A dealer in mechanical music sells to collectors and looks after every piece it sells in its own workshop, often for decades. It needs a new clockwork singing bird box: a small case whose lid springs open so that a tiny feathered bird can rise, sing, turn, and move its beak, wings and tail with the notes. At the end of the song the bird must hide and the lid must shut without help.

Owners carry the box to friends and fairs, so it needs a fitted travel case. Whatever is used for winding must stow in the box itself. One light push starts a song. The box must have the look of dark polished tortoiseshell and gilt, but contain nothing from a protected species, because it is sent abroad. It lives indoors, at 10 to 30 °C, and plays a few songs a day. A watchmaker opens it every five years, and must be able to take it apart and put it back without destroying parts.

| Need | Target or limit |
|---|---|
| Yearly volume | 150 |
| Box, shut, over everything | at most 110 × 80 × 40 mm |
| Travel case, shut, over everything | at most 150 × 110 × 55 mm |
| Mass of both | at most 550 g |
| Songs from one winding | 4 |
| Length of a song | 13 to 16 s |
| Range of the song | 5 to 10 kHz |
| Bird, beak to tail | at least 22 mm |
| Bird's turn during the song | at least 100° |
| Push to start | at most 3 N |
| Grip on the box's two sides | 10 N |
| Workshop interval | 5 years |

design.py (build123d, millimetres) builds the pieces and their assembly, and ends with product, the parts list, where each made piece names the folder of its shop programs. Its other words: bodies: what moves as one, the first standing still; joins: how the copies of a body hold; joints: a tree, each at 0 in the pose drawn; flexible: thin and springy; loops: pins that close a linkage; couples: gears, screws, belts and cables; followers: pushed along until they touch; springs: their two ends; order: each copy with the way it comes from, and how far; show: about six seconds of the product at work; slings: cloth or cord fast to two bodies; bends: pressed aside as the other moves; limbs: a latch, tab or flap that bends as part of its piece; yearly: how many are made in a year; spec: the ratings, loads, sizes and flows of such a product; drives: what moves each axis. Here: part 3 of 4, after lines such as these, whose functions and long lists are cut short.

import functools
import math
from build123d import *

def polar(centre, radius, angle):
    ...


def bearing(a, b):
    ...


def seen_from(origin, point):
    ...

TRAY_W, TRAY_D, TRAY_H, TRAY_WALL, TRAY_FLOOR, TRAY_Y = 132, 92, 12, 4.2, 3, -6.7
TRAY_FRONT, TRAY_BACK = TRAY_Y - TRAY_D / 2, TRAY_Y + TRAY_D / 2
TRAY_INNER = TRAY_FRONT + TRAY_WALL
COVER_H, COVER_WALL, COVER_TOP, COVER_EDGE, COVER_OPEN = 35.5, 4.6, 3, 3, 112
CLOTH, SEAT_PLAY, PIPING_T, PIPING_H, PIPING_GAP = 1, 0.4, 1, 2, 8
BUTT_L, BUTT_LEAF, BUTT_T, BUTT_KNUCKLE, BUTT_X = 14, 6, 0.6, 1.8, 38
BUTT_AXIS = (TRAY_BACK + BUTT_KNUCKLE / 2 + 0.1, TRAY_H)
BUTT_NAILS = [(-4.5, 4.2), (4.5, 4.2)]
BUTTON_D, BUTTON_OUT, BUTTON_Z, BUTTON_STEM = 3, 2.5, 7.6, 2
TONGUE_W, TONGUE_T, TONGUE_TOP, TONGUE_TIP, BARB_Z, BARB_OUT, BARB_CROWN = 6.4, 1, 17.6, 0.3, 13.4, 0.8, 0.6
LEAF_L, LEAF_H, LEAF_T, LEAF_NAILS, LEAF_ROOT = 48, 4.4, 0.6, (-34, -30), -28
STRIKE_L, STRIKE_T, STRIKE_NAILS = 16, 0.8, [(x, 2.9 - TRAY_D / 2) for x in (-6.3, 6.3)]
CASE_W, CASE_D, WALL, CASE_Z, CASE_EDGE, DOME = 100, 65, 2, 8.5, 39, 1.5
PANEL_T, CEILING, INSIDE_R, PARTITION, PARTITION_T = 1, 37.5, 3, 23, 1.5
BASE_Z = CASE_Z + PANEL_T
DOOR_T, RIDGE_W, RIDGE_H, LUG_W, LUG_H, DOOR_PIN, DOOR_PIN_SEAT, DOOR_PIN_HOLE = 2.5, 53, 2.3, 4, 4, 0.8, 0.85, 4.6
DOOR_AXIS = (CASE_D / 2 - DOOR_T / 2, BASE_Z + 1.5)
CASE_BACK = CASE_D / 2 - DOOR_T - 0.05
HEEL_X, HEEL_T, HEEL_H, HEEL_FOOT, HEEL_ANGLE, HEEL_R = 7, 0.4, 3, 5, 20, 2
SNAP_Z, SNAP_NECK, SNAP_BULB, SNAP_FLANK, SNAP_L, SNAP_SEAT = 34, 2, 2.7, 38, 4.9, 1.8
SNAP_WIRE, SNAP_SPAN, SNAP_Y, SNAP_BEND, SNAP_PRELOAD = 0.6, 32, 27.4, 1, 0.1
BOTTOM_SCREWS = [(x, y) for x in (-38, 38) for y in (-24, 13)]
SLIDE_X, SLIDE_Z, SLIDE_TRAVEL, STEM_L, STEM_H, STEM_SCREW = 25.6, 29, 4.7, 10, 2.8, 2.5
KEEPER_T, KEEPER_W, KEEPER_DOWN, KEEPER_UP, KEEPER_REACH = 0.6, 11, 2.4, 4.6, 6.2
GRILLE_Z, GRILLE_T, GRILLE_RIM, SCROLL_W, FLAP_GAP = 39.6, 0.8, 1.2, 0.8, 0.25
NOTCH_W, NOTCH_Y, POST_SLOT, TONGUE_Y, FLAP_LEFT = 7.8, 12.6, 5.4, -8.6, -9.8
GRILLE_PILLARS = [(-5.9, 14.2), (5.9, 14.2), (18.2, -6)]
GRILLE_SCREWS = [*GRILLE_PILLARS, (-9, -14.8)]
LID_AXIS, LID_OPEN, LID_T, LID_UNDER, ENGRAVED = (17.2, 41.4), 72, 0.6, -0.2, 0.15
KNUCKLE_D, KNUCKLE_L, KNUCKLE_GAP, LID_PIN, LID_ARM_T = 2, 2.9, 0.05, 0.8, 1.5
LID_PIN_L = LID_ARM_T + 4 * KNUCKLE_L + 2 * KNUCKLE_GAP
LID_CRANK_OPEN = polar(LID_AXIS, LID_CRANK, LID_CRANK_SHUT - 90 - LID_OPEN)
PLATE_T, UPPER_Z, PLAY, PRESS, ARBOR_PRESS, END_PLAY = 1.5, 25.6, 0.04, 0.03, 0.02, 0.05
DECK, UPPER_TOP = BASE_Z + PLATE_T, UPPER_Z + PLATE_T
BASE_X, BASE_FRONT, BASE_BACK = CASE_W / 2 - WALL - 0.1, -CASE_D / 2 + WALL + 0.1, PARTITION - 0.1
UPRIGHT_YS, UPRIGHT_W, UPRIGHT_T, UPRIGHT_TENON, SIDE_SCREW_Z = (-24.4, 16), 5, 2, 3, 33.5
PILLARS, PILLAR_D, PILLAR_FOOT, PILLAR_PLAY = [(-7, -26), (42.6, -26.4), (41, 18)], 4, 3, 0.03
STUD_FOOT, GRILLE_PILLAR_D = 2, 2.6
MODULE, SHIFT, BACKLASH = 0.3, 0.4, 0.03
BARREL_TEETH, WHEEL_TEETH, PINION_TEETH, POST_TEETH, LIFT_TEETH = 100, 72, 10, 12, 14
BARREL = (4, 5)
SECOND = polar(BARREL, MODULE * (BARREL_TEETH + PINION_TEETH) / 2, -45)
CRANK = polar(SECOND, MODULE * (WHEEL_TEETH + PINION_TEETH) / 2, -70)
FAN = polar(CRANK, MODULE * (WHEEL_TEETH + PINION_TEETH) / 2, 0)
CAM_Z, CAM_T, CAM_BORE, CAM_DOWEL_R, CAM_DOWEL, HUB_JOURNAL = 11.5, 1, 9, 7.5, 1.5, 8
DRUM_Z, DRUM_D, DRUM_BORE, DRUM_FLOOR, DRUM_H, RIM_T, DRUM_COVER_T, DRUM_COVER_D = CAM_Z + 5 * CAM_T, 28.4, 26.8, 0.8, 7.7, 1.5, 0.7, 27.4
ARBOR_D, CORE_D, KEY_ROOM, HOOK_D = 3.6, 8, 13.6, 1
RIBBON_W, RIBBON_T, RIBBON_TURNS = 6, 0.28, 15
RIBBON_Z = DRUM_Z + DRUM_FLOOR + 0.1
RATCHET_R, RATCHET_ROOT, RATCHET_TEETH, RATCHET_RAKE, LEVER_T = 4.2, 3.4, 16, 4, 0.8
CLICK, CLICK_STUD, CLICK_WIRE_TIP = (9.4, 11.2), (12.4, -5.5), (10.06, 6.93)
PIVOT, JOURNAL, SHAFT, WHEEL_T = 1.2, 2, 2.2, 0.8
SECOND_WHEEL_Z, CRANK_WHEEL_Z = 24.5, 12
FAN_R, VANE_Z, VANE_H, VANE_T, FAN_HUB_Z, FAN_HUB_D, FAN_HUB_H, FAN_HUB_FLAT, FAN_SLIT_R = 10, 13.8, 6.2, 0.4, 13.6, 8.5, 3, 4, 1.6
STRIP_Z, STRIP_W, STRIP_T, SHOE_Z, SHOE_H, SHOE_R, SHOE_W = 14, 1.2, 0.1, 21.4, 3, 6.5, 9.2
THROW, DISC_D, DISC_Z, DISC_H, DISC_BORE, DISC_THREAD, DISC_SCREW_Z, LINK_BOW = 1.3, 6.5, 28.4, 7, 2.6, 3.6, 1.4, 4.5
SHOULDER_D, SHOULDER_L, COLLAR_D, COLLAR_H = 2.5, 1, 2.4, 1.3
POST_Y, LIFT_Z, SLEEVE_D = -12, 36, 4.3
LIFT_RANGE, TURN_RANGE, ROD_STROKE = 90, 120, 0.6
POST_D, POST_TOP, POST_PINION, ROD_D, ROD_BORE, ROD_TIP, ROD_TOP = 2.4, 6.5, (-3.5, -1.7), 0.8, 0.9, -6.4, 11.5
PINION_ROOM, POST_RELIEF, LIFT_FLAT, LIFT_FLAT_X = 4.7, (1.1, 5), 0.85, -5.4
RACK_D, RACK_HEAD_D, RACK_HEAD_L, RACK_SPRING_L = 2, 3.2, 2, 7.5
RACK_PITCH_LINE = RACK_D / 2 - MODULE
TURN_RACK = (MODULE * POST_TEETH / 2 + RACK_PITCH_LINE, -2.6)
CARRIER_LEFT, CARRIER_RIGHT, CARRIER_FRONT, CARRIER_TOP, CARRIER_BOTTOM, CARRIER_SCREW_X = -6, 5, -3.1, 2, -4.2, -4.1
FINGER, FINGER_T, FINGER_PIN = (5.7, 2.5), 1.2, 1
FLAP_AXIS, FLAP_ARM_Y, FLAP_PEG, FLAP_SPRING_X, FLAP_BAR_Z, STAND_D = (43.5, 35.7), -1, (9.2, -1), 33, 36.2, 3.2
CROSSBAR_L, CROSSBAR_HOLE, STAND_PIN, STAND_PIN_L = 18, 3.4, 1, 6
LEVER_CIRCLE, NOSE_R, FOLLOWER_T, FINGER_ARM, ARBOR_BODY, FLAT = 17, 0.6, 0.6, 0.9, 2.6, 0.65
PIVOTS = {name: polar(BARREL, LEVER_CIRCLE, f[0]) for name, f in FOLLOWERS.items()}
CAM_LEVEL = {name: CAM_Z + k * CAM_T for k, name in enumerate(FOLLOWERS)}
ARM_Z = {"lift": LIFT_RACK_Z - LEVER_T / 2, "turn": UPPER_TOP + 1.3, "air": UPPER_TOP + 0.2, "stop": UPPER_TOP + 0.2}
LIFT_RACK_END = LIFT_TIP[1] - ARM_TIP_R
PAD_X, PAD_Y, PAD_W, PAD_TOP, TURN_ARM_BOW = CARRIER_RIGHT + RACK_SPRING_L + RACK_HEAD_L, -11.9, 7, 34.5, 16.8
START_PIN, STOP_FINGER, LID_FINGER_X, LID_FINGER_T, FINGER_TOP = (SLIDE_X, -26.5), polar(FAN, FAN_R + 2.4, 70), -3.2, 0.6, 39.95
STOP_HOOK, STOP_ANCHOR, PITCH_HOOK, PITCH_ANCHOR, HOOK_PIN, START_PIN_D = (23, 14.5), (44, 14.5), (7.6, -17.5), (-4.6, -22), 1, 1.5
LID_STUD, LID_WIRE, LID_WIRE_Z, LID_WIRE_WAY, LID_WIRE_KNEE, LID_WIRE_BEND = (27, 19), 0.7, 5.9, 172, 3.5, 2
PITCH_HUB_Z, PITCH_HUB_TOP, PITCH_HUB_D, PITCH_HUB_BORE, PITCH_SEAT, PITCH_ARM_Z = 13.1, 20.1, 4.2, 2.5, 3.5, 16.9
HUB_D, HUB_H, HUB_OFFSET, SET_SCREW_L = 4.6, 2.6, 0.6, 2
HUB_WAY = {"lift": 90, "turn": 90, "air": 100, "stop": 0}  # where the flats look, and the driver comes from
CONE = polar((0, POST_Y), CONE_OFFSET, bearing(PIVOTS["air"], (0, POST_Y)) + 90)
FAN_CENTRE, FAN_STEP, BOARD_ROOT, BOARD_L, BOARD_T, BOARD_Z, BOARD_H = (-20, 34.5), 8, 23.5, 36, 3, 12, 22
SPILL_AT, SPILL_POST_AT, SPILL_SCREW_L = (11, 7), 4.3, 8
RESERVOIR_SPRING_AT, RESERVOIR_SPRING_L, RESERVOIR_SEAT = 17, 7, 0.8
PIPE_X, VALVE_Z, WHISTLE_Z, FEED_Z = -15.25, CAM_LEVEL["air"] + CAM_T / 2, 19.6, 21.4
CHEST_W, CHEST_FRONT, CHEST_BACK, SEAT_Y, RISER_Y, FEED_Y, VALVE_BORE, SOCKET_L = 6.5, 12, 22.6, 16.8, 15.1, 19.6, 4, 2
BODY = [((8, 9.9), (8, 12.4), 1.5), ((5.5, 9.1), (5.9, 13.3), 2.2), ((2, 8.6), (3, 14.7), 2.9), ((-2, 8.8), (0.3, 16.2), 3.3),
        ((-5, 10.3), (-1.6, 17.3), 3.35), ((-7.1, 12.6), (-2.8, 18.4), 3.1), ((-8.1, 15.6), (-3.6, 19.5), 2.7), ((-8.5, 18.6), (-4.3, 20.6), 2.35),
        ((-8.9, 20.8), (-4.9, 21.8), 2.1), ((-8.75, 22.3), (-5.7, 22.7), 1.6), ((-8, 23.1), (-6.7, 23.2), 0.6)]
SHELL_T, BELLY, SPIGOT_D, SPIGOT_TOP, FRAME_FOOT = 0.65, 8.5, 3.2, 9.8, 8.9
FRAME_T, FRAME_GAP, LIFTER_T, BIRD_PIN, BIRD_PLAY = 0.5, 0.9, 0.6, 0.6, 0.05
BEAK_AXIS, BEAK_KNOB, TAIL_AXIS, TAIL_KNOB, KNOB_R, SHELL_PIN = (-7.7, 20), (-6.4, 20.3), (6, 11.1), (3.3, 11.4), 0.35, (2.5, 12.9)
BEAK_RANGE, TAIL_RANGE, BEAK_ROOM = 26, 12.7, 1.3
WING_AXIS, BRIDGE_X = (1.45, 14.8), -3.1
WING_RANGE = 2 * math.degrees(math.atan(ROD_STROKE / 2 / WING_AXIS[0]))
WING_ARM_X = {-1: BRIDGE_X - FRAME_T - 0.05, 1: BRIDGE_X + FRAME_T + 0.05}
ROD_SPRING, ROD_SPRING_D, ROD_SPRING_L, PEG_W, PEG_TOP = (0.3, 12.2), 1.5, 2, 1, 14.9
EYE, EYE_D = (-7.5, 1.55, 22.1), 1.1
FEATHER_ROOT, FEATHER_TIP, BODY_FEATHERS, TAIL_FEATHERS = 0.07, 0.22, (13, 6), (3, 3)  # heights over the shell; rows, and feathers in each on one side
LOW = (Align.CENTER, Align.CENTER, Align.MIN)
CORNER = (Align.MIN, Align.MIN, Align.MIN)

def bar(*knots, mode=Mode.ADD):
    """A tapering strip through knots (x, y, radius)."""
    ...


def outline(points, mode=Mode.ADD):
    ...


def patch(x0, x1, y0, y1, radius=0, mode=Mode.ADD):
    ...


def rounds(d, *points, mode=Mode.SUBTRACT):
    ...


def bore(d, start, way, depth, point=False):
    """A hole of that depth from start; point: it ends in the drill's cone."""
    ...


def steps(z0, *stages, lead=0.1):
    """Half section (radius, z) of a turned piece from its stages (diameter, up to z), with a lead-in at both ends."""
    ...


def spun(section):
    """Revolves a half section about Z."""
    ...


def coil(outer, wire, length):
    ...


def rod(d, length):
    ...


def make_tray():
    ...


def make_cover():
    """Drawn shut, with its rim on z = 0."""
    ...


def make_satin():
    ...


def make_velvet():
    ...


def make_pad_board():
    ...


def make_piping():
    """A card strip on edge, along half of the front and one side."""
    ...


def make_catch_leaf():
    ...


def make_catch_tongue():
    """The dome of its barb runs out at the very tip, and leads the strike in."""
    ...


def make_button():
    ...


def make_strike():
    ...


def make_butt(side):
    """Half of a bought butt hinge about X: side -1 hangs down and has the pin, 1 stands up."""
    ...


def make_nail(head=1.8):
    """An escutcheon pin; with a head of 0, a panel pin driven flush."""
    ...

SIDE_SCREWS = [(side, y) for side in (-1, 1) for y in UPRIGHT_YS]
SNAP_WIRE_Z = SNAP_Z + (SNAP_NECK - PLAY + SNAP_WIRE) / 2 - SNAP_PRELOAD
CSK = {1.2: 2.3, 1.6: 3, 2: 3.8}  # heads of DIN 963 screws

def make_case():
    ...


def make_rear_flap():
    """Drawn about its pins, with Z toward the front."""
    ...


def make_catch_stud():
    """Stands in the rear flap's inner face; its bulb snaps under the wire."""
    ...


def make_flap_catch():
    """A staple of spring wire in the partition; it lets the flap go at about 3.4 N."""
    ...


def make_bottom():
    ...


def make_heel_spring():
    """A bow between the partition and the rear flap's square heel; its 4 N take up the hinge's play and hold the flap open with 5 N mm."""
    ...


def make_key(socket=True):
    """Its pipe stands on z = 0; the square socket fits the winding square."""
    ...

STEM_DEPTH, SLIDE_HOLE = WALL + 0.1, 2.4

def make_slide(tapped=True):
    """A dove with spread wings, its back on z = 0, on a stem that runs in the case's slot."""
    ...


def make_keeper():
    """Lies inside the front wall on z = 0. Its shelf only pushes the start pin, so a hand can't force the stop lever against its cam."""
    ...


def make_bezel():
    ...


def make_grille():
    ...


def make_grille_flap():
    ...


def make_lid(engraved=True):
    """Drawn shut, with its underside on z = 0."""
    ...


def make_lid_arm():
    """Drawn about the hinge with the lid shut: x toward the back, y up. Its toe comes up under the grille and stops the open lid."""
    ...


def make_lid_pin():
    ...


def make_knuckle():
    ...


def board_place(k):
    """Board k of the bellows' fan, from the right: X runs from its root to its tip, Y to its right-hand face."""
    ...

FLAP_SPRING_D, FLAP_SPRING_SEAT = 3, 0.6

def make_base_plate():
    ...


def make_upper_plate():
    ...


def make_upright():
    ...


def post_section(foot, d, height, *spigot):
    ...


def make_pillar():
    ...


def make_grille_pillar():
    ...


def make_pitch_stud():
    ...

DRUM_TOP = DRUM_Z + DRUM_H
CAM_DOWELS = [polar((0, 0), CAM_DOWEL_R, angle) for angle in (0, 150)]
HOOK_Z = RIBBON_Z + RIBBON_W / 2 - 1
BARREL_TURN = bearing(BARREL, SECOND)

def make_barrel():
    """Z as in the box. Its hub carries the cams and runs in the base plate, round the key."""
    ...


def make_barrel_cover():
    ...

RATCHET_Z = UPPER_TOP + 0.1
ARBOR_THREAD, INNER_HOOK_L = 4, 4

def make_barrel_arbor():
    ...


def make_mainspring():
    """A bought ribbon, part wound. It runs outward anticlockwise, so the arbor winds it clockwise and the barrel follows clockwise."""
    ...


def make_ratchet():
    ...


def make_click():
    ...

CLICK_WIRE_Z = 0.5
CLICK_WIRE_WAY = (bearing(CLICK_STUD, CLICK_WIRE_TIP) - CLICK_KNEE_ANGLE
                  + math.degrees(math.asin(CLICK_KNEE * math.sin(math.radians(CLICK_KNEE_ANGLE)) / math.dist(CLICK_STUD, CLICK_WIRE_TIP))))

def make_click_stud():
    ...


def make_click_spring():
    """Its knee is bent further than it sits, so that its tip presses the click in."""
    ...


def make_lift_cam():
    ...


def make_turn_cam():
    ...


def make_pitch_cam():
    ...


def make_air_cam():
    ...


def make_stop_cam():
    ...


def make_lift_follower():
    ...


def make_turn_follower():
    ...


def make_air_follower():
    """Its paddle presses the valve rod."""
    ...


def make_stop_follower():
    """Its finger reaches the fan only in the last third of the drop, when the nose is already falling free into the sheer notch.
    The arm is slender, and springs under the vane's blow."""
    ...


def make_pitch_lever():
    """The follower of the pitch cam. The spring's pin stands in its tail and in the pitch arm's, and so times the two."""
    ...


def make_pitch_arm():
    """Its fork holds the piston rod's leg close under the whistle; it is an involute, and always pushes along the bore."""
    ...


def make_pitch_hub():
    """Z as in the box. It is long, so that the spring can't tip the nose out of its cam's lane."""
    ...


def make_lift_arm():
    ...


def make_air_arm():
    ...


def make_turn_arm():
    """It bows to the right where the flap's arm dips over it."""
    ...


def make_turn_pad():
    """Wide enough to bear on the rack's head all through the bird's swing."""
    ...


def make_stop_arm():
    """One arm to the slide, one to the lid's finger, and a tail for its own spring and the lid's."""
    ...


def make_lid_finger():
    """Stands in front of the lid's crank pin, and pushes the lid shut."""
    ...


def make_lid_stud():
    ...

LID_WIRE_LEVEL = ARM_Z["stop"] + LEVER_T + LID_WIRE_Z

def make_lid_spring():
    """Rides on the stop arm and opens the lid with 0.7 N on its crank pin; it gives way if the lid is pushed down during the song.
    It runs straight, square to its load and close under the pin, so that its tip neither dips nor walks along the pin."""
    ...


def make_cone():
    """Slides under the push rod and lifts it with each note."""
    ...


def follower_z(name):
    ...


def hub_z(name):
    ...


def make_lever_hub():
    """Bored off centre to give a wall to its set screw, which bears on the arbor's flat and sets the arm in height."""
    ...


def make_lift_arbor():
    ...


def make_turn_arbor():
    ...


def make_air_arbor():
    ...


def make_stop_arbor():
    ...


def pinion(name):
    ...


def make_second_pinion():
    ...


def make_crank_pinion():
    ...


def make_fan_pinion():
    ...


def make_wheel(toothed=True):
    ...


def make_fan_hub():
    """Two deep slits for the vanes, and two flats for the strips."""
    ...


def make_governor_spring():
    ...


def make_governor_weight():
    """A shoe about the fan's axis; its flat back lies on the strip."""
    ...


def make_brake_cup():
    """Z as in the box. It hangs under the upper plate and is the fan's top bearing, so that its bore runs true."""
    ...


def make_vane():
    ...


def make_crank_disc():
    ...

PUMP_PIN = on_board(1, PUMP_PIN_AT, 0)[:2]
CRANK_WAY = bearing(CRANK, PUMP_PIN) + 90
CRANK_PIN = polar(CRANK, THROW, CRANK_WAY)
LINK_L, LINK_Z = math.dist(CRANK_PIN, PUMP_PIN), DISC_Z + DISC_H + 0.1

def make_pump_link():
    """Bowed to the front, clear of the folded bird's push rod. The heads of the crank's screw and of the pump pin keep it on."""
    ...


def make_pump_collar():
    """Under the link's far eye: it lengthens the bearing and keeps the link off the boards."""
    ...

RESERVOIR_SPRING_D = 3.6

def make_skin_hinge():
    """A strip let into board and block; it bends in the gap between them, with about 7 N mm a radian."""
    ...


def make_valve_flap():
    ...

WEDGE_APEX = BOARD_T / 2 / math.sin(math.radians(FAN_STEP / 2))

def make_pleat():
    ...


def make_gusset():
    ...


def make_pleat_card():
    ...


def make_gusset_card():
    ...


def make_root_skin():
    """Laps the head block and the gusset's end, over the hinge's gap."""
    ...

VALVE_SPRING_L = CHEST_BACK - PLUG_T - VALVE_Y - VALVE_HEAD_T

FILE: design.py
def make_carrier():
    """About the lift axis. The post turns in it, the turn rack slides in it, and its finger presses the flap down."""
    rear = TURN_RACK[0] + 1.7
    profile = [(CARRIER_FRONT, CARRIER_BOTTOM), (rear, CARRIER_BOTTOM), (rear, -1.2), (2.2, 0.4), (2.2, CARRIER_TOP), (-2.3, CARRIER_TOP), (CARRIER_FRONT, 1.2)]
    with BuildPart() as carrier:
        with BuildSketch(Plane.YZ.offset(CARRIER_LEFT)):
            outline(profile)
        extrude(amount=CARRIER_RIGHT - CARRIER_LEFT)
        with BuildSketch(Plane.YZ.offset(CARRIER_RIGHT - FINGER_T)):
            bar((1, 0, 1.8), (*FINGER, 0.95))
            rounds(FINGER_PIN, FINGER)
        extrude(amount=FINGER_T)
        with BuildSketch(Plane.XY.offset(CARRIER_BOTTOM)):
            bar((0, 0, PINION_ROOM / 2), (0, -4, PINION_ROOM / 2))
        extrude(amount=POST_PINION[1] + END_PLAY - CARRIER_BOTTOM, mode=Mode.SUBTRACT)
        bore(POST_D, (0, 0, CARRIER_BOTTOM), (0, 0, 1), 8)
        bore(POST_D, (CARRIER_LEFT, 0, 0), (1, 0, 0), -CARRIER_LEFT)
        bore(1.6, (CARRIER_SCREW_X, CARRIER_FRONT, 0), (0, 1, 0), -CARRIER_FRONT)
        bore(RACK_D + PLAY, (CARRIER_LEFT, *TURN_RACK), (1, 0, 0), CARRIER_RIGHT - CARRIER_LEFT)
    return carrier.part


def make_lift_pinion():
    """The carrier's set screw bears on its flat."""
    with BuildPart() as part:
        add(pinion("lift"))
        with Locations((-2, -LIFT_FLAT - 2, LIFT_FLAT_X)):
            Box(4, 2, -LIFT_FLAT_X, align=CORNER, mode=Mode.SUBTRACT)
    return part.part


def make_post():
    with BuildPart() as post:
        add(pinion("post"))
        bore(ROD_BORE, (0, 0, POST_TOP), (0, 0, -1), POST_TOP - POST_PINION[0])
        bore(POST_RELIEF[0], (0, 0, POST_TOP), (0, 0, -1), POST_RELIEF[1], point=True)
    return post.part


RACK_PITCH, RACK_GAPS, RACK_SOCKET = math.pi * MODULE, range(-1, 7), 1.2
RACKS = {"turn": (-1.5, PAD_X - RACK_HEAD_L + RACK_SOCKET), "lift": (-1.5, LIFT_RACK_END - POST_Y - RACK_HEAD_L + RACK_SOCKET)}


def rack(name):
    """A round rod along X with its teeth toward +Z, and a gap at x = 0 under the pinion."""
    start, end = RACKS[name]
    half = lambda depth: RACK_PITCH / 4 + BACKLASH / 2 - depth * math.tan(math.radians(20))
    with BuildPart() as part:
        add(Solid.make_cylinder(RACK_D / 2, end - start, Plane.YZ.offset(start)))
        with BuildSketch(Plane.XZ):
            for k in RACK_GAPS:
                outline([(k * RACK_PITCH + side * half(depth), RACK_PITCH_LINE - depth) for side, depth in ((-1, 1.25 * MODULE), (1, 1.25 * MODULE), (1, -1.2 * MODULE), (-1, -1.2 * MODULE))])
        extrude(amount=RACK_D, both=True, mode=Mode.SUBTRACT)
    return part.part


def make_turn_rack():
    return rack("turn")


def make_lift_rack():
    return rack("lift")


RACK_HEAD_SECTION = steps(0, (RACK_HEAD_D, RACK_HEAD_L), lead=0.15)


def make_rack_head():
    with BuildPart() as head:
        spun(RACK_HEAD_SECTION)
        bore(RACK_D + 0.05, (0, 0, 0), (0, 0, 1), RACK_SOCKET)
    return head.part


LEDGE_Z, FLAP_PARTING, CROSSBAR_BORE, CROSSBAR_STOCK = LIFT_Z + FINGER[1] - FINGER_PIN / 2, 37.05, STAND_PIN + 0.03, 0.4
STAND_SECTION = post_section(STUD_FOOT, STAND_D, FLAP_AXIS[1] + 1.4 - UPPER_TOP)


def make_flap_arm(drilled=True):
    """About its pins: a long crossbar between two stands, which holds the flap within 0.15 of its place, a bar with a peg for its spring,
    a boss under the flap, and the ledge for the carrier's finger. The flap is soldered on while shims centre it in its opening."""
    local = lambda x, y: (x - FLAP_AXIS[0], y - FLAP_ARM_Y)
    level = lambda z: Plane.XY.offset(z - FLAP_AXIS[1])
    peg, top, half = local(*FLAP_PEG), CEILING - 0.2, CROSSBAR_L / 2 + (0 if drilled else CROSSBAR_STOCK)
    with BuildPart() as arm:
        with BuildSketch(level(FLAP_BAR_Z)):
            bar((*peg, 1.4), (-4, 0, 1.8))
        extrude(amount=top - FLAP_BAR_Z)
        with BuildSketch(level(FLAP_AXIS[1] - 1.4)):
            patch(-1.4, 1.4, -half, half)
            patch(-4.5, 0, -2.2, 2.2, 0.6)
        extrude(amount=2.8)
        with BuildSketch(level(LEDGE_Z - 1.1)):
            outline([local(*p) for p in ((CARRIER_RIGHT + 0.4, -9.85), (8, -9.85), (10.2, -1), (8, -1), (CARRIER_RIGHT + 0.4, -5))])
        extrude(amount=1.1)
        with Locations((*peg, FLAP_BAR_Z - FLAP_AXIS[1])):
            Cylinder(1.5, GRILLE_Z - FLAP_BAR_Z, align=LOW)
            Cylinder(0.6, GRILLE_Z + GRILLE_T - FLAP_BAR_Z, align=LOW)
        with Locations((FLAP_SPRING_X - FLAP_AXIS[0], 0, FLAP_BAR_Z - 1.2 - FLAP_AXIS[1])):
            Cylinder(1, 1.3, align=LOW)
        for side in (-1, 1) if drilled else ():
            bore(CROSSBAR_BORE, (0, side * half, 0), (0, -side, 0), CROSSBAR_HOLE, point=True)
    return arm.part


def make_flap_stand():
    with BuildPart() as stand:
        spun(STAND_SECTION)
        bore(STAND_PIN, (0, -2, FLAP_AXIS[1] - UPPER_TOP), (0, 1, 0), 4)
    return stand.part


# ---- Bird

SLEEVE_SECTION = steps(CARRIER_TOP + END_PLAY, (SLEEVE_D, BELLY), (SPIGOT_D, SPIGOT_TOP))
FRAME_OUT, SLEEVE_BORE = FRAME_GAP / 2 + FRAME_T, POST_TOP + 0.8 - CARRIER_TOP - END_PLAY


def make_sleeve():
    with BuildPart() as sleeve:
        spun(SLEEVE_SECTION)
        bore(POST_D, (0, 0, CARRIER_TOP + END_PLAY), (0, 0, 1), SLEEVE_BORE, point=True)
        bore(ROD_BORE, (0, 0, 0), (0, 0, 1), SPIGOT_TOP)
        with Locations((0, 0, FRAME_FOOT)):
            Box(SLEEVE_D, 2 * FRAME_OUT + 0.05, 2, align=LOW, mode=Mode.SUBTRACT)
    return sleeve.part


def make_bird_frame():
    with BuildPart() as frame:
        with BuildSketch():
            outline([(-1.2, FRAME_FOOT), (1.2, FRAME_FOOT), (1.2, 9.7), (4.4, 10), (6, 10.4), (6.7, 11.1), (6, 11.8), (3, 13.6), (1.2, 14.7), (-1, 14.9),
                     (-2, 13.2), (-4.4, 13.2), (-4.4, 11.4), (-2.4, 10), (-1.2, 9.8)])
            patch(ROD_SPRING[0] - ROD_SPRING_D / 2 - 0.1, ROD_SPRING[0] + ROD_SPRING_D / 2 + 0.1, ROD_SPRING[1] - ROD_STROKE - 0.2, ROD_SPRING[1] + ROD_SPRING_L, mode=Mode.SUBTRACT)
            rounds(BIRD_PIN, TAIL_AXIS, SHELL_PIN)
        extrude(amount=FRAME_T / 2, both=True)
    return frame.part

def make_wing_bridge():
    """Stands astride the frames and holds the wings' pins."""
    y, z = WING_AXIS
    with BuildPart() as bridge:
        with BuildSketch():
            outline([(-y - 0.7, 12.2), (y + 0.7, 12.2), (y + 0.7, z + 0.4), (0.9, z + 1.7), (-0.9, z + 1.7), (-y - 0.7, z + 0.4)])
            patch(-FRAME_OUT - 0.02, FRAME_OUT + 0.02, 12, 13.2, mode=Mode.SUBTRACT)
            patch(-0.55, 0.55, 12, z + 0.9, mode=Mode.SUBTRACT)
            rounds(BIRD_PIN, (y, z), (-y, z))
        extrude(amount=FRAME_T / 2, both=True)
    return bridge.part


WING_PIN_Z, WING_PIN_X = WING_AXIS[1] + ROD_STROKE / 2, (-4.1, -1.1)


def make_lifter():
    """Rides on the push rod: a hook for the beak, a pin for the wings, a knob for the tail, and a peg that goes right through the spring."""
    x, z = BEAK_KNOB
    with BuildPart() as lifter:
        with BuildSketch():
            patch(-1.1, 1.2, ROD_TOP - 1.1, ROD_SPRING[1])
            patch(ROD_SPRING[0] - PEG_W / 2, ROD_SPRING[0] + PEG_W / 2, ROD_TOP, PEG_TOP, 0.3)
            bar((-0.8, 11.4, 0.5), (-3.8, 12.1, 0.45), (-5.2, 14, 0.42), (-5.6, 18.4, 0.4), (x + 0.45, z - 0.7, 0.36))
            patch(x - 0.3, x + 0.85, z - 0.85, z + 0.85, 0.3)
            bar((-1, 11.8, 0.45), (-1.3, 14.2, 0.4))
            patch(-1.9, -0.65, WING_PIN_Z - 0.9, WING_PIN_Z + 0.75, 0.3)
            bar((1, TAIL_KNOB[1], 0.45), (TAIL_KNOB[0] - 0.6, TAIL_KNOB[1], 0.22))
            bar((TAIL_KNOB[0] - 0.6, TAIL_KNOB[1], 0.22), (*TAIL_KNOB, 0.22))
            rounds(2 * KNOB_R, TAIL_KNOB, mode=Mode.ADD)
            patch(-ROD_D / 2 - 0.02, ROD_D / 2 + 0.02, 9, ROD_TOP, mode=Mode.SUBTRACT)
            patch(-3, WING_PIN_X[1], WING_PIN_Z - BIRD_PIN / 2 - 0.01, WING_PIN_Z + BIRD_PIN / 2 + 0.01, mode=Mode.SUBTRACT)
            bar((x, z, KNOB_R + 0.03), (x - 2, z, KNOB_R + 0.03), mode=Mode.SUBTRACT)
        extrude(amount=LIFTER_T / 2, both=True)
    return lifter.part


def make_push_rod():
    return rod(ROD_D, ROD_TOP - ROD_TIP)


WING_ARM_L = 5.9


def make_wing_arm():
    """Hinged on the far side, it crosses the lifter's pin and comes out through the shell into the wing."""
    with BuildPart() as arm:
        with BuildSketch():
            bar((0, 0, 0.68), (WING_AXIS[0] + 0.2, 0, 0.72), (2.9, 0, 0.35))
            patch(2.9, WING_ARM_L, -0.35, 0.35)
            rounds(BIRD_PIN + BIRD_PLAY, (0, 0))
            bar((WING_AXIS[0] - 0.05, 0, BIRD_PIN / 2 + 0.03), (WING_AXIS[0] + 0.15, 0, BIRD_PIN / 2 + 0.03), mode=Mode.SUBTRACT)
        extrude(amount=FRAME_T / 2, both=True)
    return arm.part


TAIL_ROOT, TAIL_SHANK, TAIL_LEVER_T = 8.3, 10.6, 0.8


def make_tail_lever():
    fork = polar(TAIL_KNOB, 0.25, bearing(TAIL_KNOB, TAIL_AXIS))
    with BuildPart() as lever_:
        with BuildSketch():
            bar((*TAIL_KNOB, 0.8), (*TAIL_AXIS, 0.72), (7.2, TAIL_AXIS[1], 0.3))
            patch(7.2, TAIL_SHANK, TAIL_AXIS[1] - 0.3, TAIL_AXIS[1] + 0.3)
            bar((*fork, KNOB_R + 0.03), (*polar(TAIL_KNOB, -2, bearing(TAIL_KNOB, TAIL_AXIS)), KNOB_R + 0.03), mode=Mode.SUBTRACT)
            patch(0, TAIL_KNOB[0] - 0.3, 9, 14, mode=Mode.SUBTRACT)
            rounds(BIRD_PIN + BIRD_PLAY, TAIL_AXIS)
        extrude(amount=TAIL_LEVER_T / 2, both=True)
    return lever_.part




def half_oval(breast, back, half, inset, side, past):
    """Half a section on that side of the bird's middle, which it passes by so much."""
    a, b = Vector(breast[0], 0, breast[1]), Vector(back[0], 0, back[1])
    way, reach = (b - a).normalized(), (b - a).length / 2 - inset
    points = [(a + b) / 2 - way * reach * math.cos(k * math.pi / 10) + Vector(0, side * ((half - inset + past) * math.sin(k * math.pi / 10) - past), 0) for k in range(11)]
    return Wire([Edge.make_spline(points, [Vector(0, s * (half - inset) * math.pi / 10, 0) for s in (side, -side)], parameters=list(range(11)), scale=False), Edge.make_line(points[-1], points[0])])


def flowing(rows, side, inset=0.0, past=0.0, count=24):
    """A half body lofted through even sections, on smooth lines through its rows."""
    middles = [((a[0] + b[0]) / 2, (a[1] + b[1]) / 2, half) for a, b, half in rows]
    run = [sum(map(math.dist, middles[:k], middles[1:k + 1])) for k in range(len(rows))]
    rails = [Edge.make_spline(points, parameters=run) for points in zip(*[((*a, 0), (*b, 0), (half, r, 0)) for (a, b, half), r in zip(rows, run)])]
    at = lambda rail, k: tuple(Vector(rail.geom_adaptor().Value(run[-1] * k / (count - 1))))
    return Solid.make_loft([half_oval(at(rails[0], k), at(rails[1], k), at(rails[2], k)[0], inset, side, past) for k in range(count)])


UPPER_BEAK = ((-8.35, 21.15), (-11.5, 20.8), 0.62)


def upper_beak(grow=0.0):
    root, tip, radius = UPPER_BEAK
    return Solid.make_cone(radius + grow, 0.2 + grow, math.dist(root, tip), Plane((root[0], 0, root[1]), z_dir=(tip[0] - root[0], 0, tip[1] - root[1])))


def shell(side):
    """Half of the body: side -1 is the near one."""
    with BuildPart() as half:
        add(flowing(BODY, side))
        add(flowing(BODY[:-2], side, SHELL_T, 0.02), mode=Mode.SUBTRACT)
        add(Solid.make_cylinder(0.7, 0.9, Plane((BEAK_AXIS[0], side * 0.5, BEAK_AXIS[1]), z_dir=(0, side, 0))))
        # Openings for the post, the beak, the tail and the wing's arm
        bore(SPIGOT_D + 0.05, (0, 0, 0), (0, 0, 1), SPIGOT_TOP + 0.4)
        add(upper_beak(0.02), mode=Mode.SUBTRACT)
        with BuildSketch(Plane.XZ):
            patch(-11, BEAK_AXIS[0] + 0.9, BEAK_AXIS[1] - 1.7, BEAK_AXIS[1] + 0.85)
            patch(TAIL_AXIS[0], 9, TAIL_AXIS[1] - 0.55, TAIL_AXIS[1] + 0.95)
        extrude(amount=BEAK_ROOM / 2, both=True, mode=Mode.SUBTRACT)
        with Locations((WING_ARM_X[side], side * 3, WING_AXIS[1])):
            Box(FRAME_T + 0.4, 3, 2.9, mode=Mode.SUBTRACT)
        for (x, z), depth in ((BEAK_AXIS, 1.55), (TAIL_AXIS, 1.55), (SHELL_PIN, 2.05)):
            bore(BIRD_PIN + 0.02, (x, -depth, z), (0, 1, 0), 2 * depth)
        with Locations((EYE[0], side * EYE[1], EYE[2])):
            Sphere(EYE_D / 2 + 0.02, mode=Mode.SUBTRACT)
    return half.part


def make_near_shell():
    return shell(-1)


def make_far_shell():
    return shell(1)


def feathered(form, rows, across, overhang):
    """A half body with rows of feathers, each lapping the roots of the row behind it, and set off from it by half a feather.
    overhang: how far they pass its hind end and its fore end."""
    skin = form.faces().sort_by(SortBy.AREA)[-1]
    around = [k / (4 * across) for k in range(4 * across + 1)]
    vault = lambda u, row: abs(math.sin(math.pi * (u * across + row / 2))) ** 0.8
    tip = lambda u, row: (row + 0.6 - 0.5 * vault(u, row)) / rows
    lifted = lambda u, v, height: skin.position_at(u, v) + skin.normal_at(u, v) * height

    def ring(points):
        points = [Vector(p.X, p.Y * (0 < u < 1), p.Z) for p, u in zip(points, around)]
        return Wire([*[Edge.make_bezier(a, b * 2 - (a + c) / 2, c) for a, b, c in zip(points[::2], points[1::2], points[2::2])], Edge.make_line(points[-1], points[0])])

    def end(v, past):
        centre = (skin.position_at(0, v) + skin.position_at(1, v)) / 2
        way = (skin.position_at(1, v) - centre).cross(Vector(0, 1, 0)).normalized()
        way *= math.copysign(1, way.dot(centre - (skin.position_at(0, 0.1 + 0.8 * v) + skin.position_at(1, 0.1 + 0.8 * v)) / 2))
        return ring([p + way * (past - way.dot(p - centre)) for p in (lifted(u, v, 2 * FEATHER_ROOT) for u in around)])

    rings = [end(0, overhang[0])]
    for row in range(rows):
        height = lambda u: FEATHER_TIP * (0.6 + 0.4 * vault(u, row))
        rings += [ring([lifted(u, tip(u, row) - 0.03 / rows, FEATHER_ROOT) for u in around]), ring([lifted(u, tip(u, row), height(u)) for u in around])]
        rings.append(ring([lifted(u, (tip(u, row) + min(tip(u, row + 1), 1)) / 2, 0.8 * height(u)) for u in around]))
    return Solid.make_loft([*rings, end(1, overhang[1])], ruled=True)


def body_feathers(side):
    form = flowing(BODY, side)
    with BuildPart() as coat:
        add(feathered(form, *BODY_FEATHERS, (-0.03, 2 * FEATHER_ROOT)))
        # Bare places for the post, the eye, the beak and the wing's arm
        bore(SLEEVE_D + 0.1, (0, 0, 0), (0, 0, 1), SPIGOT_TOP)
        bore(EYE_D + 0.05, (EYE[0], side * EYE[1] / 2, EYE[2]), (0, side, 0), 2)
        with BuildSketch(Plane.XZ):
            patch(-11, BEAK_AXIS[0], BEAK_AXIS[1] - 1.75, UPPER_BEAK[0][1] + UPPER_BEAK[2], 0.2)
        extrude(amount=BEAK_ROOM / 2 + 0.02, both=True, mode=Mode.SUBTRACT)
        with Locations((WING_ARM_X[side], side * 3, WING_AXIS[1])):
            Box(FRAME_T + 0.5, 3, 3, mode=Mode.SUBTRACT)
        add(form, mode=Mode.SUBTRACT)
    return coat.part


def make_near_feathers():
    return body_feathers(-1)


def make_far_feathers():
    return body_feathers(1)


WING_SPINDLE = [(-6.5, 3.4), (-3, 3.85), (2, 3.6), (6, 2.8), (10, 1.85)]  # along the back: place, radius under the wing
WING_LINE = ((0, 13.2), -14, 1.3)  # a point of the spindle's axis, its slope, and how far it lies past the bird's middle
WING_T, WING_VANE = 0.75, 0.05  # the wing under its feathers; every other feather lies so much higher
ROW_STEP, VANE_STEP = 0.13, 0.04  # each row is narrower than the one under it, and each raised feather than its row
# Rows of feathers, each with its thickness: roots and tips
WING_ROWS = [(0.82, [((-3.8, 14.4), (9, 12.2)), ((-3.8, 14), (7.4, 11.5)), ((-3.8, 13.6), (5.6, 11.1)), ((-3.9, 13.4), (3.6, 10.9)), ((-4, 13.4), (1.6, 10.9)), ((-4.1, 13.6), (-0.4, 11.1)), ((-4.2, 13.8), (-2.4, 11.6))]),
             (0.92, [((-3.4, 15.2), (4.6, 13.3)), ((-3.6, 14.8), (3, 12.6)), ((-3.8, 14.6), (1.2, 12.4)), ((-4, 14.6), (-0.6, 12.4)), ((-4.1, 14.6), (-2.4, 12.7))]),
             (1.02, [((-3.2, 15.4), (0.6, 14.5)), ((-3.6, 15.1), (-0.6, 13.8)), ((-3.7, 14.8), (-2.2, 13.7))])]


def spindle(side, out):
    (x, z), slope, past = WING_LINE
    plane = Plane((x, -side * past, z), x_dir=(math.cos(math.radians(slope)), 0, math.sin(math.radians(slope))), z_dir=(0, -1, 0))
    points = [plane.from_local_coords((along, radius + past + out)) for along, radius in WING_SPINDLE]
    ends = [plane.from_local_coords((along, 0)) for along in (WING_SPINDLE[-1][0], WING_SPINDLE[0][0])]
    section = Face(Wire([Edge.make_spline(points), *Wire.make_polygon([points[-1], *ends, points[0]], close=False).edges()]))
    return Solid.revolve(section, 360, Axis(plane.origin, plane.x_dir))


def wing_arm_place(side, raised=True):
    tilt = WING_RANGE / 2 * (1 if raised else -1)
    return Location(Plane((WING_ARM_X[side], -side * WING_AXIS[0], WING_AXIS[1]), x_dir=(0, side * math.cos(math.radians(tilt)), math.sin(math.radians(tilt))), z_dir=(side, 0, 0)))


def wing_row(side, feathers, thickness, narrower=0.0):
    """The outline of these feathers, as high as that over the spindle."""
    with BuildSketch(Plane.XZ.offset(-side * (0.5 + narrower))) as row:
        for root, tip in feathers:
            bar((*root, 0.9 - narrower), (*tip, 0.55 - narrower / 10))
    return Solid.extrude(row.sketch.face(), (0, 6 * side, 0)) & spindle(side, thickness)


def wing(side):
    """Drawn folded, with a slot for its arm."""
    with BuildPart() as blade:
        add(wing_row(side, [*WING_ROWS[0][1], WING_ROWS[1][1][0]], WING_T, ROW_STEP + 0.02))
        add(spindle(side, 0), mode=Mode.SUBTRACT)
        add(wing_arm_place(side, raised=False) * Solid.make_box(WING_ARM_L + 1, 0.74, FRAME_T + 0.04, Plane((0, -0.37, -FRAME_T / 2 - 0.02))), mode=Mode.SUBTRACT)
    return blade.part


def make_far_wing_feathers():
    with BuildPart() as coat:
        for k, (thickness, feathers) in enumerate(WING_ROWS):
            add(wing_row(1, feathers, thickness, k * ROW_STEP))
            add(wing_row(1, feathers[::2], thickness + WING_VANE, k * ROW_STEP + VANE_STEP))
        add(spindle(1, WING_T), mode=Mode.SUBTRACT)
    return coat.part


def make_near_wing_feathers():
    with BuildPart() as coat:
        add(make_far_wing_feathers())
        mirror(about=Plane.XZ, mode=Mode.REPLACE)
    return coat.part


def make_near_wing():
    return wing(-1)


def make_far_wing():
    return wing(1)


TAIL = [((TAIL_ROOT, 10.1), (TAIL_ROOT, 12.2), 1.3), ((10.5, 10.1), (10.5, 12), 1.25), ((13, 10), (13, 11.4), 1.3), ((14.9, 10.15), (14.9, 10.8), 0.7)]


def tail_feathers(side):
    form = flowing(TAIL[::-1], side, count=8)
    with BuildPart() as coat:
        add(feathered(form, *TAIL_FEATHERS, (2 * FEATHER_ROOT, -0.2)))
        add(form, mode=Mode.SUBTRACT)
    return coat.part


def make_near_tail_feathers():
    return tail_feathers(-1)


def make_far_tail_feathers():
    return tail_feathers(1)


def make_tail():
    with BuildPart() as tail:
        add(flowing(TAIL, 1, count=8))
        mirror(about=Plane.XZ)
        with Locations((TAIL_ROOT - 1, -TAIL_LEVER_T / 2 - 0.02, TAIL_AXIS[1] - 0.32)):
            Box(TAIL_SHANK - TAIL_ROOT + 1.05, TAIL_LEVER_T + 0.04, 0.64, align=CORNER, mode=Mode.SUBTRACT)
    return tail.part


def make_upper_beak():
    with BuildPart() as beak:
        add(upper_beak())
    return beak.part


def make_lower_beak():
    (x, z), tip = BEAK_AXIS, (-10.3, 18.4)
    with BuildPart() as beak:
        with BuildSketch(Plane.XZ):
            rounds(1.5, BEAK_AXIS, mode=Mode.ADD)
            bar((x, z, 0.4), (*BEAK_KNOB, 0.26))
            rounds(2 * KNOB_R, BEAK_KNOB, mode=Mode.ADD)
        extrude(amount=0.55, both=True)
        add(Solid.make_cone(0.53, 0.2, math.dist(BEAK_AXIS, tip), Plane((x, 0, z), z_dir=(tip[0] - x, 0, tip[1] - z))))
        bore(BIRD_PIN + 0.03, (x, -1, z), (0, 1, 0), 2)  # as printed, before the reamer
    return beak.part


# ---- Springs: outside diameter, wire, active coils, free length, fitted length

STOP_SPRING_Z, PITCH_SPRING_Z = UPPER_TOP + 2.6, DECK + 4.6
SPRINGS = {
    "rack": (2.7, 0.2, 10, 11, RACK_SPRING_L),
    "flap": (FLAP_SPRING_D, 0.3, 11, 12, FLAP_BAR_Z - UPPER_TOP + FLAP_SPRING_SEAT),
    "reservoir": (RESERVOIR_SPRING_D, 0.25, 13, 13, RESERVOIR_SPRING_L),
    "valve": (2.6, 0.2, 4, 4, VALVE_SPRING_L),
    "rod": (ROD_SPRING_D, 0.1, 8, 4.2, ROD_SPRING_L),
    "stop": (3, 0.35, 18, 11, math.dist(STOP_HOOK, STOP_ANCHOR) - HOOK_PIN),
    "pitch": (2.2, 0.2, 24, 8, math.dist(PITCH_HOOK, PITCH_ANCHOR) - HOOK_PIN),
}


def make_spring(name):
    outer, wire, _, _, fitted = SPRINGS[name]
    return coil(outer, wire, fitted)


# ---- Bought fasteners


def make_screw(d, length, sunk=False):
    """Slotted: DIN 84 cheese head, or DIN 963 countersunk with the head in its length."""
    head, high = CSK[d] / 2, 0.65 * d
    with BuildPart() as screw:
        top = [(d / 2, d / 2 - head), (head, 0), (0, 0)] if sunk else [(d / 2, 0), (head, 0), (head, high), (0, high)]
        spun([(0, -length), (d / 2 - 0.15, -length), (d / 2, 0.15 - length), *top])
        with Locations((0, 0, 0 if sunk else high)):
            Box(2 * head, d / 4, d / 2, mode=Mode.SUBTRACT)
    return screw.part


def make_set_screw():
    """ISO 4766, M1.6."""
    with BuildPart() as screw:
        spun([(0, -SET_SCREW_L), (0.4, -SET_SCREW_L), (0.8, 0.4 - SET_SCREW_L), (0.8, -0.2), (0.6, 0), (0, 0)])
        Box(2, 0.25, 1.3, mode=Mode.SUBTRACT)
    return screw.part


def make_shoulder_screw():
    """DIN 923, M1.6."""
    with BuildPart() as screw:
        spun(steps(-2.5, (1.6, 0), (SHOULDER_D, SHOULDER_L), (4.5, SHOULDER_L + 0.9)))
        with Locations((0, 0, SHOULDER_L + 0.9)):
            Box(5, 0.4, 1, mode=Mode.SUBTRACT)
    return screw.part


def make_wood_screw():
    with BuildPart() as screw:
        spun([(0, -6), (0.8, -4.1), (0.8, -0.8), (1.6, 0), (0, 0)])
        Box(4, 0.4, 0.7, mode=Mode.SUBTRACT)
    return screw.part


def make_pin(d, length):
    with BuildPart() as pin:
        spun(steps(0, (d, length), lead=d / 10))
    return pin.part


def make_rivet(length):
    """DIN 660, standing on its tip; its head keeps a spring's loop or an eye on."""
    with BuildPart() as rivet:
        with BuildSketch(Plane.XZ):
            patch(0, HOOK_PIN / 2, 0, length)
            with Locations((0, length)):
                Ellipse(0.9, 0.6)
            patch(HOOK_PIN / 2, 1, 0, length, mode=Mode.SUBTRACT)
            patch(0, 1, 0, length + 1, mode=Mode.INTERSECT)
        revolve()
    return rivet.part


def make_eye():
    with BuildPart() as bead:
        Sphere(EYE_D / 2)
    return bead.part


# ---- Places


def along(start, way, x_dir=None):
    """A place whose Z points that way."""
    return Location(Plane(origin=start, x_dir=x_dir, z_dir=way))


def between(a, b, z):
    """The place of a tension spring hooked on two pins."""
    return along((*polar(a, HOOK_PIN / 2, bearing(a, b)), z), (*seen_from(a, b), 0))


def spring_ends(a, b, z):
    return [*polar(a, HOOK_PIN / 2, bearing(a, b)), z], [*polar(b, HOOK_PIN / 2, bearing(b, a)), z]


def arbor_place(name):
    return Pos(*PIVOTS[name]) * Rot(0, 0, HUB_WAY[name])


def hub_place(name):
    return arbor_place(name) * Pos(0, 0, hub_z(name))


def meshing(centre, wheel, z=0):
    """A pinion with a gap toward its wheel."""
    return Pos(*centre, z) * Rot(0, 0, bearing(centre, wheel) + 180 / PINION_TEETH)


def chamber_place(k):
    """The wedge between boards k and k + 1: X from its apex to its front, at half height."""
    way = 270 - (k + 0.5) * FAN_STEP
    return Pos(*polar(FAN_CENTRE, WEDGE_APEX, way), BOARD_Z + BOARD_H / 2) * Rot(0, 0, way)


X, Y, Z = (1, 0, 0), (0, 1, 0), (0, 0, 1)
FRONT, LEFT, DOWN = (0, -1, 0), (-1, 0, 0), (0, 0, -1)
FACING = Rot(90, 0, 0)  # a flat piece stood up, its Z toward the front
ACROSS = Location(Plane.YZ)  # a flat piece stood up, its Z toward the right
COVER_SWING = Pos(0, *BUTT_AXIS) * Rot(-COVER_OPEN, 0, 0)
COVER = COVER_SWING * Pos(0, TRAY_Y - BUTT_AXIS[0], 0)
LID_SWING = Pos(0, *LID_AXIS) * Rot(-LID_OPEN, 0, 0)
DRUM = Pos(*BARREL) * Rot(0, 0, BARREL_TURN)
BIRD = Pos(0, POST_Y, LIFT_Z)
SLIDE = Pos(SLIDE_X, -CASE_D / 2 - 0.05, SLIDE_Z) * FACING
DISC = Pos(*CRANK, DISC_Z) * Rot(0, 0, CRANK_WAY)
SPILL = board_place(3) * Pos(SPILL_AT[0], 0, SPILL_AT[1])
SET_SCREWS = [*[hub_place(name) * along((FLAT + SET_SCREW_L, 0, HUB_H / 2), X) for name in ARM_Z], DISC * along(((JOURNAL - PLAY) / 2 + SET_SCREW_L, 0, DISC_SCREW_Z), X),
              BIRD * along((CARRIER_SCREW_X, -LIFT_FLAT - SET_SCREW_L, 0), FRONT)]
LINK = Pos(*CRANK_PIN, LINK_Z) * Rot(0, 0, bearing(CRANK_PIN, PUMP_PIN))
SHOES = [Pos(*FAN) * Rot(0, 0, turn) for turn in (0, 180)]
GUSSETS = [chamber_place(k) * Rot(turn, 0, 0) for k in range(3) for turn in (0, 180)]


def raised(side):
    return Pos(0, -side * WING_AXIS[0], WING_AXIS[1]) * Rot(side * WING_RANGE, 0, 0) * Pos(0, side * WING_AXIS[0], -WING_AXIS[1])


if __name__ == "__main__":
    nail, panel_pin, piping, butt_fixed, butt_moving = make_nail(), make_nail(0), make_piping(), make_butt(-1), make_butt(1)
    upright, pillar, grille_pillar, knuckle, wheel, vane = make_upright(), make_pillar(), make_grille_pillar(), make_knuckle(), make_wheel(), make_vane()
    pleat, gusset, skin_hinge, valve_flap, rack_head, rack_spring = make_pleat(), make_gusset(), make_skin_hinge(), make_valve_flap(), make_rack_head(), make_spring("rack")
    bird_frame, wing_arm, eye, shoulder_screw, wood_screw = make_bird_frame(), make_wing_arm(), make_eye(), make_shoulder_screw(), make_wood_screw()
    case_screw, grille_screw, keeper_screw = make_screw(1.6, 4, True), make_screw(1.2, 3, True), make_screw(1.2, 2)
    plate_screw, bracket_screw, bottom_screw, set_screw, lever_hub = make_screw(2, 4), make_screw(1.6, 4), make_screw(1.2, 2.5, True), make_set_screw(), make_lever_hub()
    door_pin, cam_dowel, wing_pin, hook_pin, anchor_pin = make_pin(DOOR_PIN, 8), make_pin(CAM_DOWEL, 5), make_pin(BIRD_PIN, 2), make_rivet(4), make_rivet(8)
    pleat_card, gusset_card, root_skin, flap_stand, stand_pin = make_pleat_card(), make_gusset_card(), make_root_skin(), make_flap_stand(), make_pin(STAND_PIN, STAND_PIN_L)
    governor_spring, governor_weight = make_governor_spring(), make_governor_weight()
    leaf_face = Pos(0, TRAY_INNER + LEAF_T, BUTTON_Z)
    reservoir_seat = board_place(3) * Pos(RESERVOIR_SPRING_AT, 0, 0)
    assembly = Compound(children=[
        Pos(0, TRAY_Y, 0) * make_tray(),  # Tray-1
        Pos(0, 0, TRAY_FLOOR) * make_pad_board(),  # Pad board-1
        Pos(0, 0, TRAY_FLOOR) * make_velvet(),  # Velvet-1
        *[Pos(0, 0, TRAY_H - PIPING_H / 2) * Rot(0, turn, 0) * piping for turn in (0, 180)],  # Piping
        leaf_face * FACING * make_catch_leaf(),  # Catch leaf-1
        Pos(0, TRAY_INNER, BUTTON_Z) * FACING * make_catch_tongue(),  # Catch tongue-1
        Pos(0, TRAY_INNER - TONGUE_T, BUTTON_Z) * FACING * make_button(),  # Button-1
        COVER * make_cover(),  # Cover-1
        COVER * make_satin(),  # Satin-1
        COVER * make_strike(),  # Strike-1
        *[COVER * along((*at, 0), DOWN) * panel_pin for at in STRIKE_NAILS],  # Panel pin
        *[Pos(side * BUTT_X, *BUTT_AXIS) * butt_fixed for side in (-1, 1)],  # Hinge leaf
        *[COVER_SWING * Pos(side * BUTT_X, 0, 0) * butt_moving for side in (-1, 1)],  # Hinge flap
        *[leaf_face * along((x, 0, 0), Y) * nail for x in LEAF_NAILS],  # Nail
        *[along((side * BUTT_X + x, TRAY_BACK + BUTT_T, TRAY_H - z), Y) * nail for side in (-1, 1) for x, z in BUTT_NAILS],  # Nail
        *[COVER * along((side * BUTT_X + x, TRAY_D / 2 + BUTT_T, z), Y) * nail for side in (-1, 1) for x, z in BUTT_NAILS],  # Nail

        Pos(0, 0, BASE_Z) * make_case(),  # Case-1
        Pos(0, 0, CASE_Z) * make_bottom(),  # Bottom-1
        *[along((*at, CASE_Z), DOWN) * bottom_screw for at in BOTTOM_SCREWS],  # Bottom screw
        Pos(0, *DOOR_AXIS) * FACING * make_rear_flap(),  # Rear flap-1
        Pos(HEEL_X, PARTITION + PARTITION_T, BASE_Z) * make_heel_spring(),  # Heel spring-1
        Pos(SNAP_SPAN / 2, PARTITION, SNAP_WIRE_Z) * Rot(0, 0, 90) * make_flap_catch(),  # Flap catch-1
        Pos(0, CASE_D / 2 - DOOR_T, SNAP_Z) * FACING * make_catch_stud(),  # Catch stud-1
        *[along((side * CASE_W / 2, *DOOR_AXIS), (-side, 0, 0)) * door_pin for side in (-1, 1)],  # Flap pin
        *[along((side * CASE_W / 2, y, SIDE_SCREW_Z), (side, 0, 0)) * case_screw for side, y in SIDE_SCREWS],  # Case screw
        Pos(0, (PARTITION + PARTITION_T + CASE_BACK) / 2, BASE_Z) * make_key(),  # Key-1
        SLIDE * make_slide(),  # Slide-1
        SLIDE * Pos(0, 0, -STEM_DEPTH) * make_keeper(),  # Keeper-1
        *[SLIDE * along((side * STEM_SCREW, 0, -STEM_DEPTH - KEEPER_T), DOWN) * keeper_screw for side in (-1, 1)],  # Keeper screw
        Pos(0, 0, GRILLE_Z) * make_bezel(),  # Bezel-1
        Pos(0, 0, GRILLE_Z) * make_grille(),  # Grille-1
        Pos(0, 0, GRILLE_Z) * make_grille_flap(),  # Grille flap-1
        *[Pos(*at, GRILLE_Z + GRILLE_T) * grille_screw for at in GRILLE_SCREWS],  # Grille screw
        LID_SWING * Pos(0, -LID_AXIS[0], LID_UNDER) * make_lid(),  # Lid-1
        LID_SWING * ACROSS * make_lid_arm(),  # Lid arm-1
        *[along((side * (LID_ARM_T / 2 + out), *LID_AXIS), (side, 0, 0)) * knuckle for out in (0, KNUCKLE_L + KNUCKLE_GAP) for side in (-1, 1)],  # Knuckle
        along((-LID_PIN_L / 2, *LID_AXIS), X) * make_lid_pin(),  # Lid pin-1
        along((0.1 - NOTCH_W / 2, *LID_CRANK_OPEN), X) * make_pin(LID_PIN, 5),  # Lid crank pin-1

        Pos(0, 0, BASE_Z) * make_base_plate(),  # Base plate-1
        Pos(0, 0, UPPER_Z) * make_upper_plate(),  # Upper plate-1
        *[Pos(side * (BASE_X - UPRIGHT_T / 2), y, DECK) * ACROSS * upright for side, y in SIDE_SCREWS],  # Upright
        *[Pos(*at, DECK) * pillar for at in PILLARS],  # Pillar
        *[Pos(*at, UPPER_TOP) * grille_pillar for at in GRILLE_PILLARS],  # Grille pillar
        *[Pos(*at, UPPER_TOP) * plate_screw for at in (*PILLARS, (PIPE_X, FEED_Y))],  # Plate screw

        DRUM * make_barrel(),  # Barrel-1
        DRUM * Pos(0, 0, DRUM_TOP - DRUM_COVER_T) * make_barrel_cover(),  # Barrel cover-1
        DRUM * make_barrel_arbor(),  # Barrel arbor-1
        DRUM * Pos(0, 0, RIBBON_Z) * make_mainspring(),  # Mainspring-1
        DRUM * along((DRUM_D / 2 - 0.05, 0, HOOK_Z), LEFT) * make_rivet(1.1),  # Outer hook-1

        DRUM * along((CORE_D / 2 + RIBBON_T + 0.05, 0, HOOK_Z), LEFT) * make_pin(HOOK_D, INNER_HOOK_L),  # Inner hook-1
        DRUM * Pos(0, 0, RATCHET_Z) * make_ratchet(),  # Ratchet-1
        Pos(*BARREL, RATCHET_Z + LEVER_T) * make_screw(1.6, 3),  # Ratchet screw-1
        Pos(*CLICK, RATCHET_Z) * make_click(),  # Click-1
        Pos(*CLICK_STUD, UPPER_TOP) * Rot(0, 0, CLICK_WIRE_WAY) * make_click_stud(),  # Click stud-1
        Pos(*CLICK_STUD, UPPER_TOP + CLICK_WIRE_Z) * Rot(0, 0, CLICK_WIRE_WAY) * make_click_spring(),  # Click spring-1
        *[Pos(*at) * shoulder_screw for at in ((*CLICK, UPPER_TOP), (*CRANK_PIN, DISC_Z + DISC_H))],  # Shoulder screw
        DRUM * Pos(0, 0, CAM_LEVEL["lift"]) * make_lift_cam(),  # Lift cam-1
        DRUM * Pos(0, 0, CAM_LEVEL["turn"]) * make_turn_cam(),  # Turn cam-1
        DRUM * Pos(0, 0, CAM_LEVEL["pitch"]) * make_pitch_cam(),  # Pitch cam-1
        DRUM * Pos(0, 0, CAM_LEVEL["air"]) * make_air_cam(),  # Air cam-1
        DRUM * Pos(0, 0, CAM_LEVEL["stop"]) * make_stop_cam(),  # Stop cam-1
        *[DRUM * Pos(*at, CAM_Z) * cam_dowel for at in CAM_DOWELS],  # Cam dowel

        meshing(SECOND, BARREL) * make_second_pinion(),  # Second pinion-1
        meshing(CRANK, SECOND) * make_crank_pinion(),  # Crank pinion-1
        meshing(FAN, CRANK) * make_fan_pinion(),  # Fan pinion-1
        *[Pos(*at, z) * Rot(0, 0, bearing(at, to)) * wheel for at, to, z in ((SECOND, CRANK, SECOND_WHEEL_Z), (CRANK, FAN, CRANK_WHEEL_Z))],  # Wheel
        Pos(*FAN, FAN_HUB_Z) * make_fan_hub(),  # Fan hub-1
        *[Pos(*FAN, VANE_Z) * Rot(0, 0, turn) * FACING * vane for turn in (0, 180)],  # Vane
        *[place * along((0, FAN_HUB_FLAT, (STRIP_Z + SHOE_Z + SHOE_H) / 2), Y, X) * governor_spring for place in SHOES],  # Governor spring
        *[place * Pos(0, 0, SHOE_Z) * governor_weight for place in SHOES],  # Governor weight
        Pos(*FAN) * make_brake_cup(),  # Brake cup-1
        DISC * make_crank_disc(),  # Crank disc-1
        LINK * make_pump_link(),  # Pump link-1
        LINK * Pos(LINK_L, 0, -COLLAR_H) * make_pump_collar(),  # Pump collar-1

        arbor_place("lift") * make_lift_arbor(),  # Lift arbor-1
        Pos(*PIVOTS["lift"], follower_z("lift")) * make_lift_follower(),  # Lift follower-1
        Pos(*PIVOTS["lift"], ARM_Z["lift"]) * make_lift_arm(),  # Lift arm-1
        arbor_place("turn") * make_turn_arbor(),  # Turn arbor-1
        Pos(*PIVOTS["turn"], follower_z("turn")) * make_turn_follower(),  # Turn follower-1
        Pos(*PIVOTS["turn"], ARM_Z["turn"]) * make_turn_arm(),  # Turn arm-1
        Pos(PAD_X, PAD_Y, ARM_Z["turn"]) * ACROSS * make_turn_pad(),  # Turn pad-1
        arbor_place("air") * make_air_arbor(),  # Air arbor-1
        Pos(*PIVOTS["air"], follower_z("air")) * make_air_follower(),  # Air follower-1
        Pos(*PIVOTS["air"], ARM_Z["air"]) * make_air_arm(),  # Air arm-1
        Pos(*CONE, ARM_Z["air"] + LEVER_T) * make_cone(),  # Cone-1
        arbor_place("stop") * make_stop_arbor(),  # Stop arbor-1
        Pos(*PIVOTS["stop"], follower_z("stop")) * make_stop_follower(),  # Stop follower-1
        Pos(*PIVOTS["stop"], ARM_Z["stop"]) * make_stop_arm(),  # Stop arm-1
        Pos(LID_FINGER_X, LID_CRANK_OPEN[0], ARM_Z["stop"]) * ACROSS * make_lid_finger(),  # Lid finger-1
        Pos(*LID_STUD, ARM_Z["stop"] + LEVER_T) * Rot(0, 0, LID_WIRE_WAY) * make_lid_stud(),  # Lid stud-1
        Pos(*LID_STUD, LID_WIRE_LEVEL) * Rot(0, 0, LID_WIRE_WAY) * make_lid_spring(),  # Lid spring-1
        Pos(*START_PIN, ARM_Z["stop"]) * make_pin(START_PIN_D, 8),  # Start pin-1
        *[hub_place(name) * Pos(HUB_OFFSET, 0, 0) * lever_hub for name in ARM_Z],  # Lever hub
        *[place * set_screw for place in SET_SCREWS],  # Set screw
        Pos(*PIVOTS["pitch"], DECK) * make_pitch_stud(),  # Pitch stud-1
        Pos(*PIVOTS["pitch"]) * make_pitch_hub(),  # Pitch hub-1
        Pos(*PIVOTS["pitch"], follower_z("pitch")) * make_pitch_lever(),  # Pitch lever-1
        Pos(*PIVOTS["pitch"], PITCH_ARM_Z) * make_pitch_arm(),  # Pitch arm-1
        Pos(*PIVOTS["pitch"], PITCH_HUB_TOP + END_PLAY) * make_screw(1.6, 3),  # Pitch screw-1
        *[Pos(*at) * hook_pin for at in ((*STOP_HOOK, ARM_Z["stop"]), (*PITCH_HOOK, follower_z("pitch")))],  # Hook pin
        *[Pos(*at) * anchor_pin for at in ((*STOP_ANCHOR, UPPER_Z - 2), (*PITCH_ANCHOR, BASE_Z))],  # Anchor pin
        between(STOP_HOOK, STOP_ANCHOR, STOP_SPRING_Z) * make_spring("stop"),  # Stop spring-1
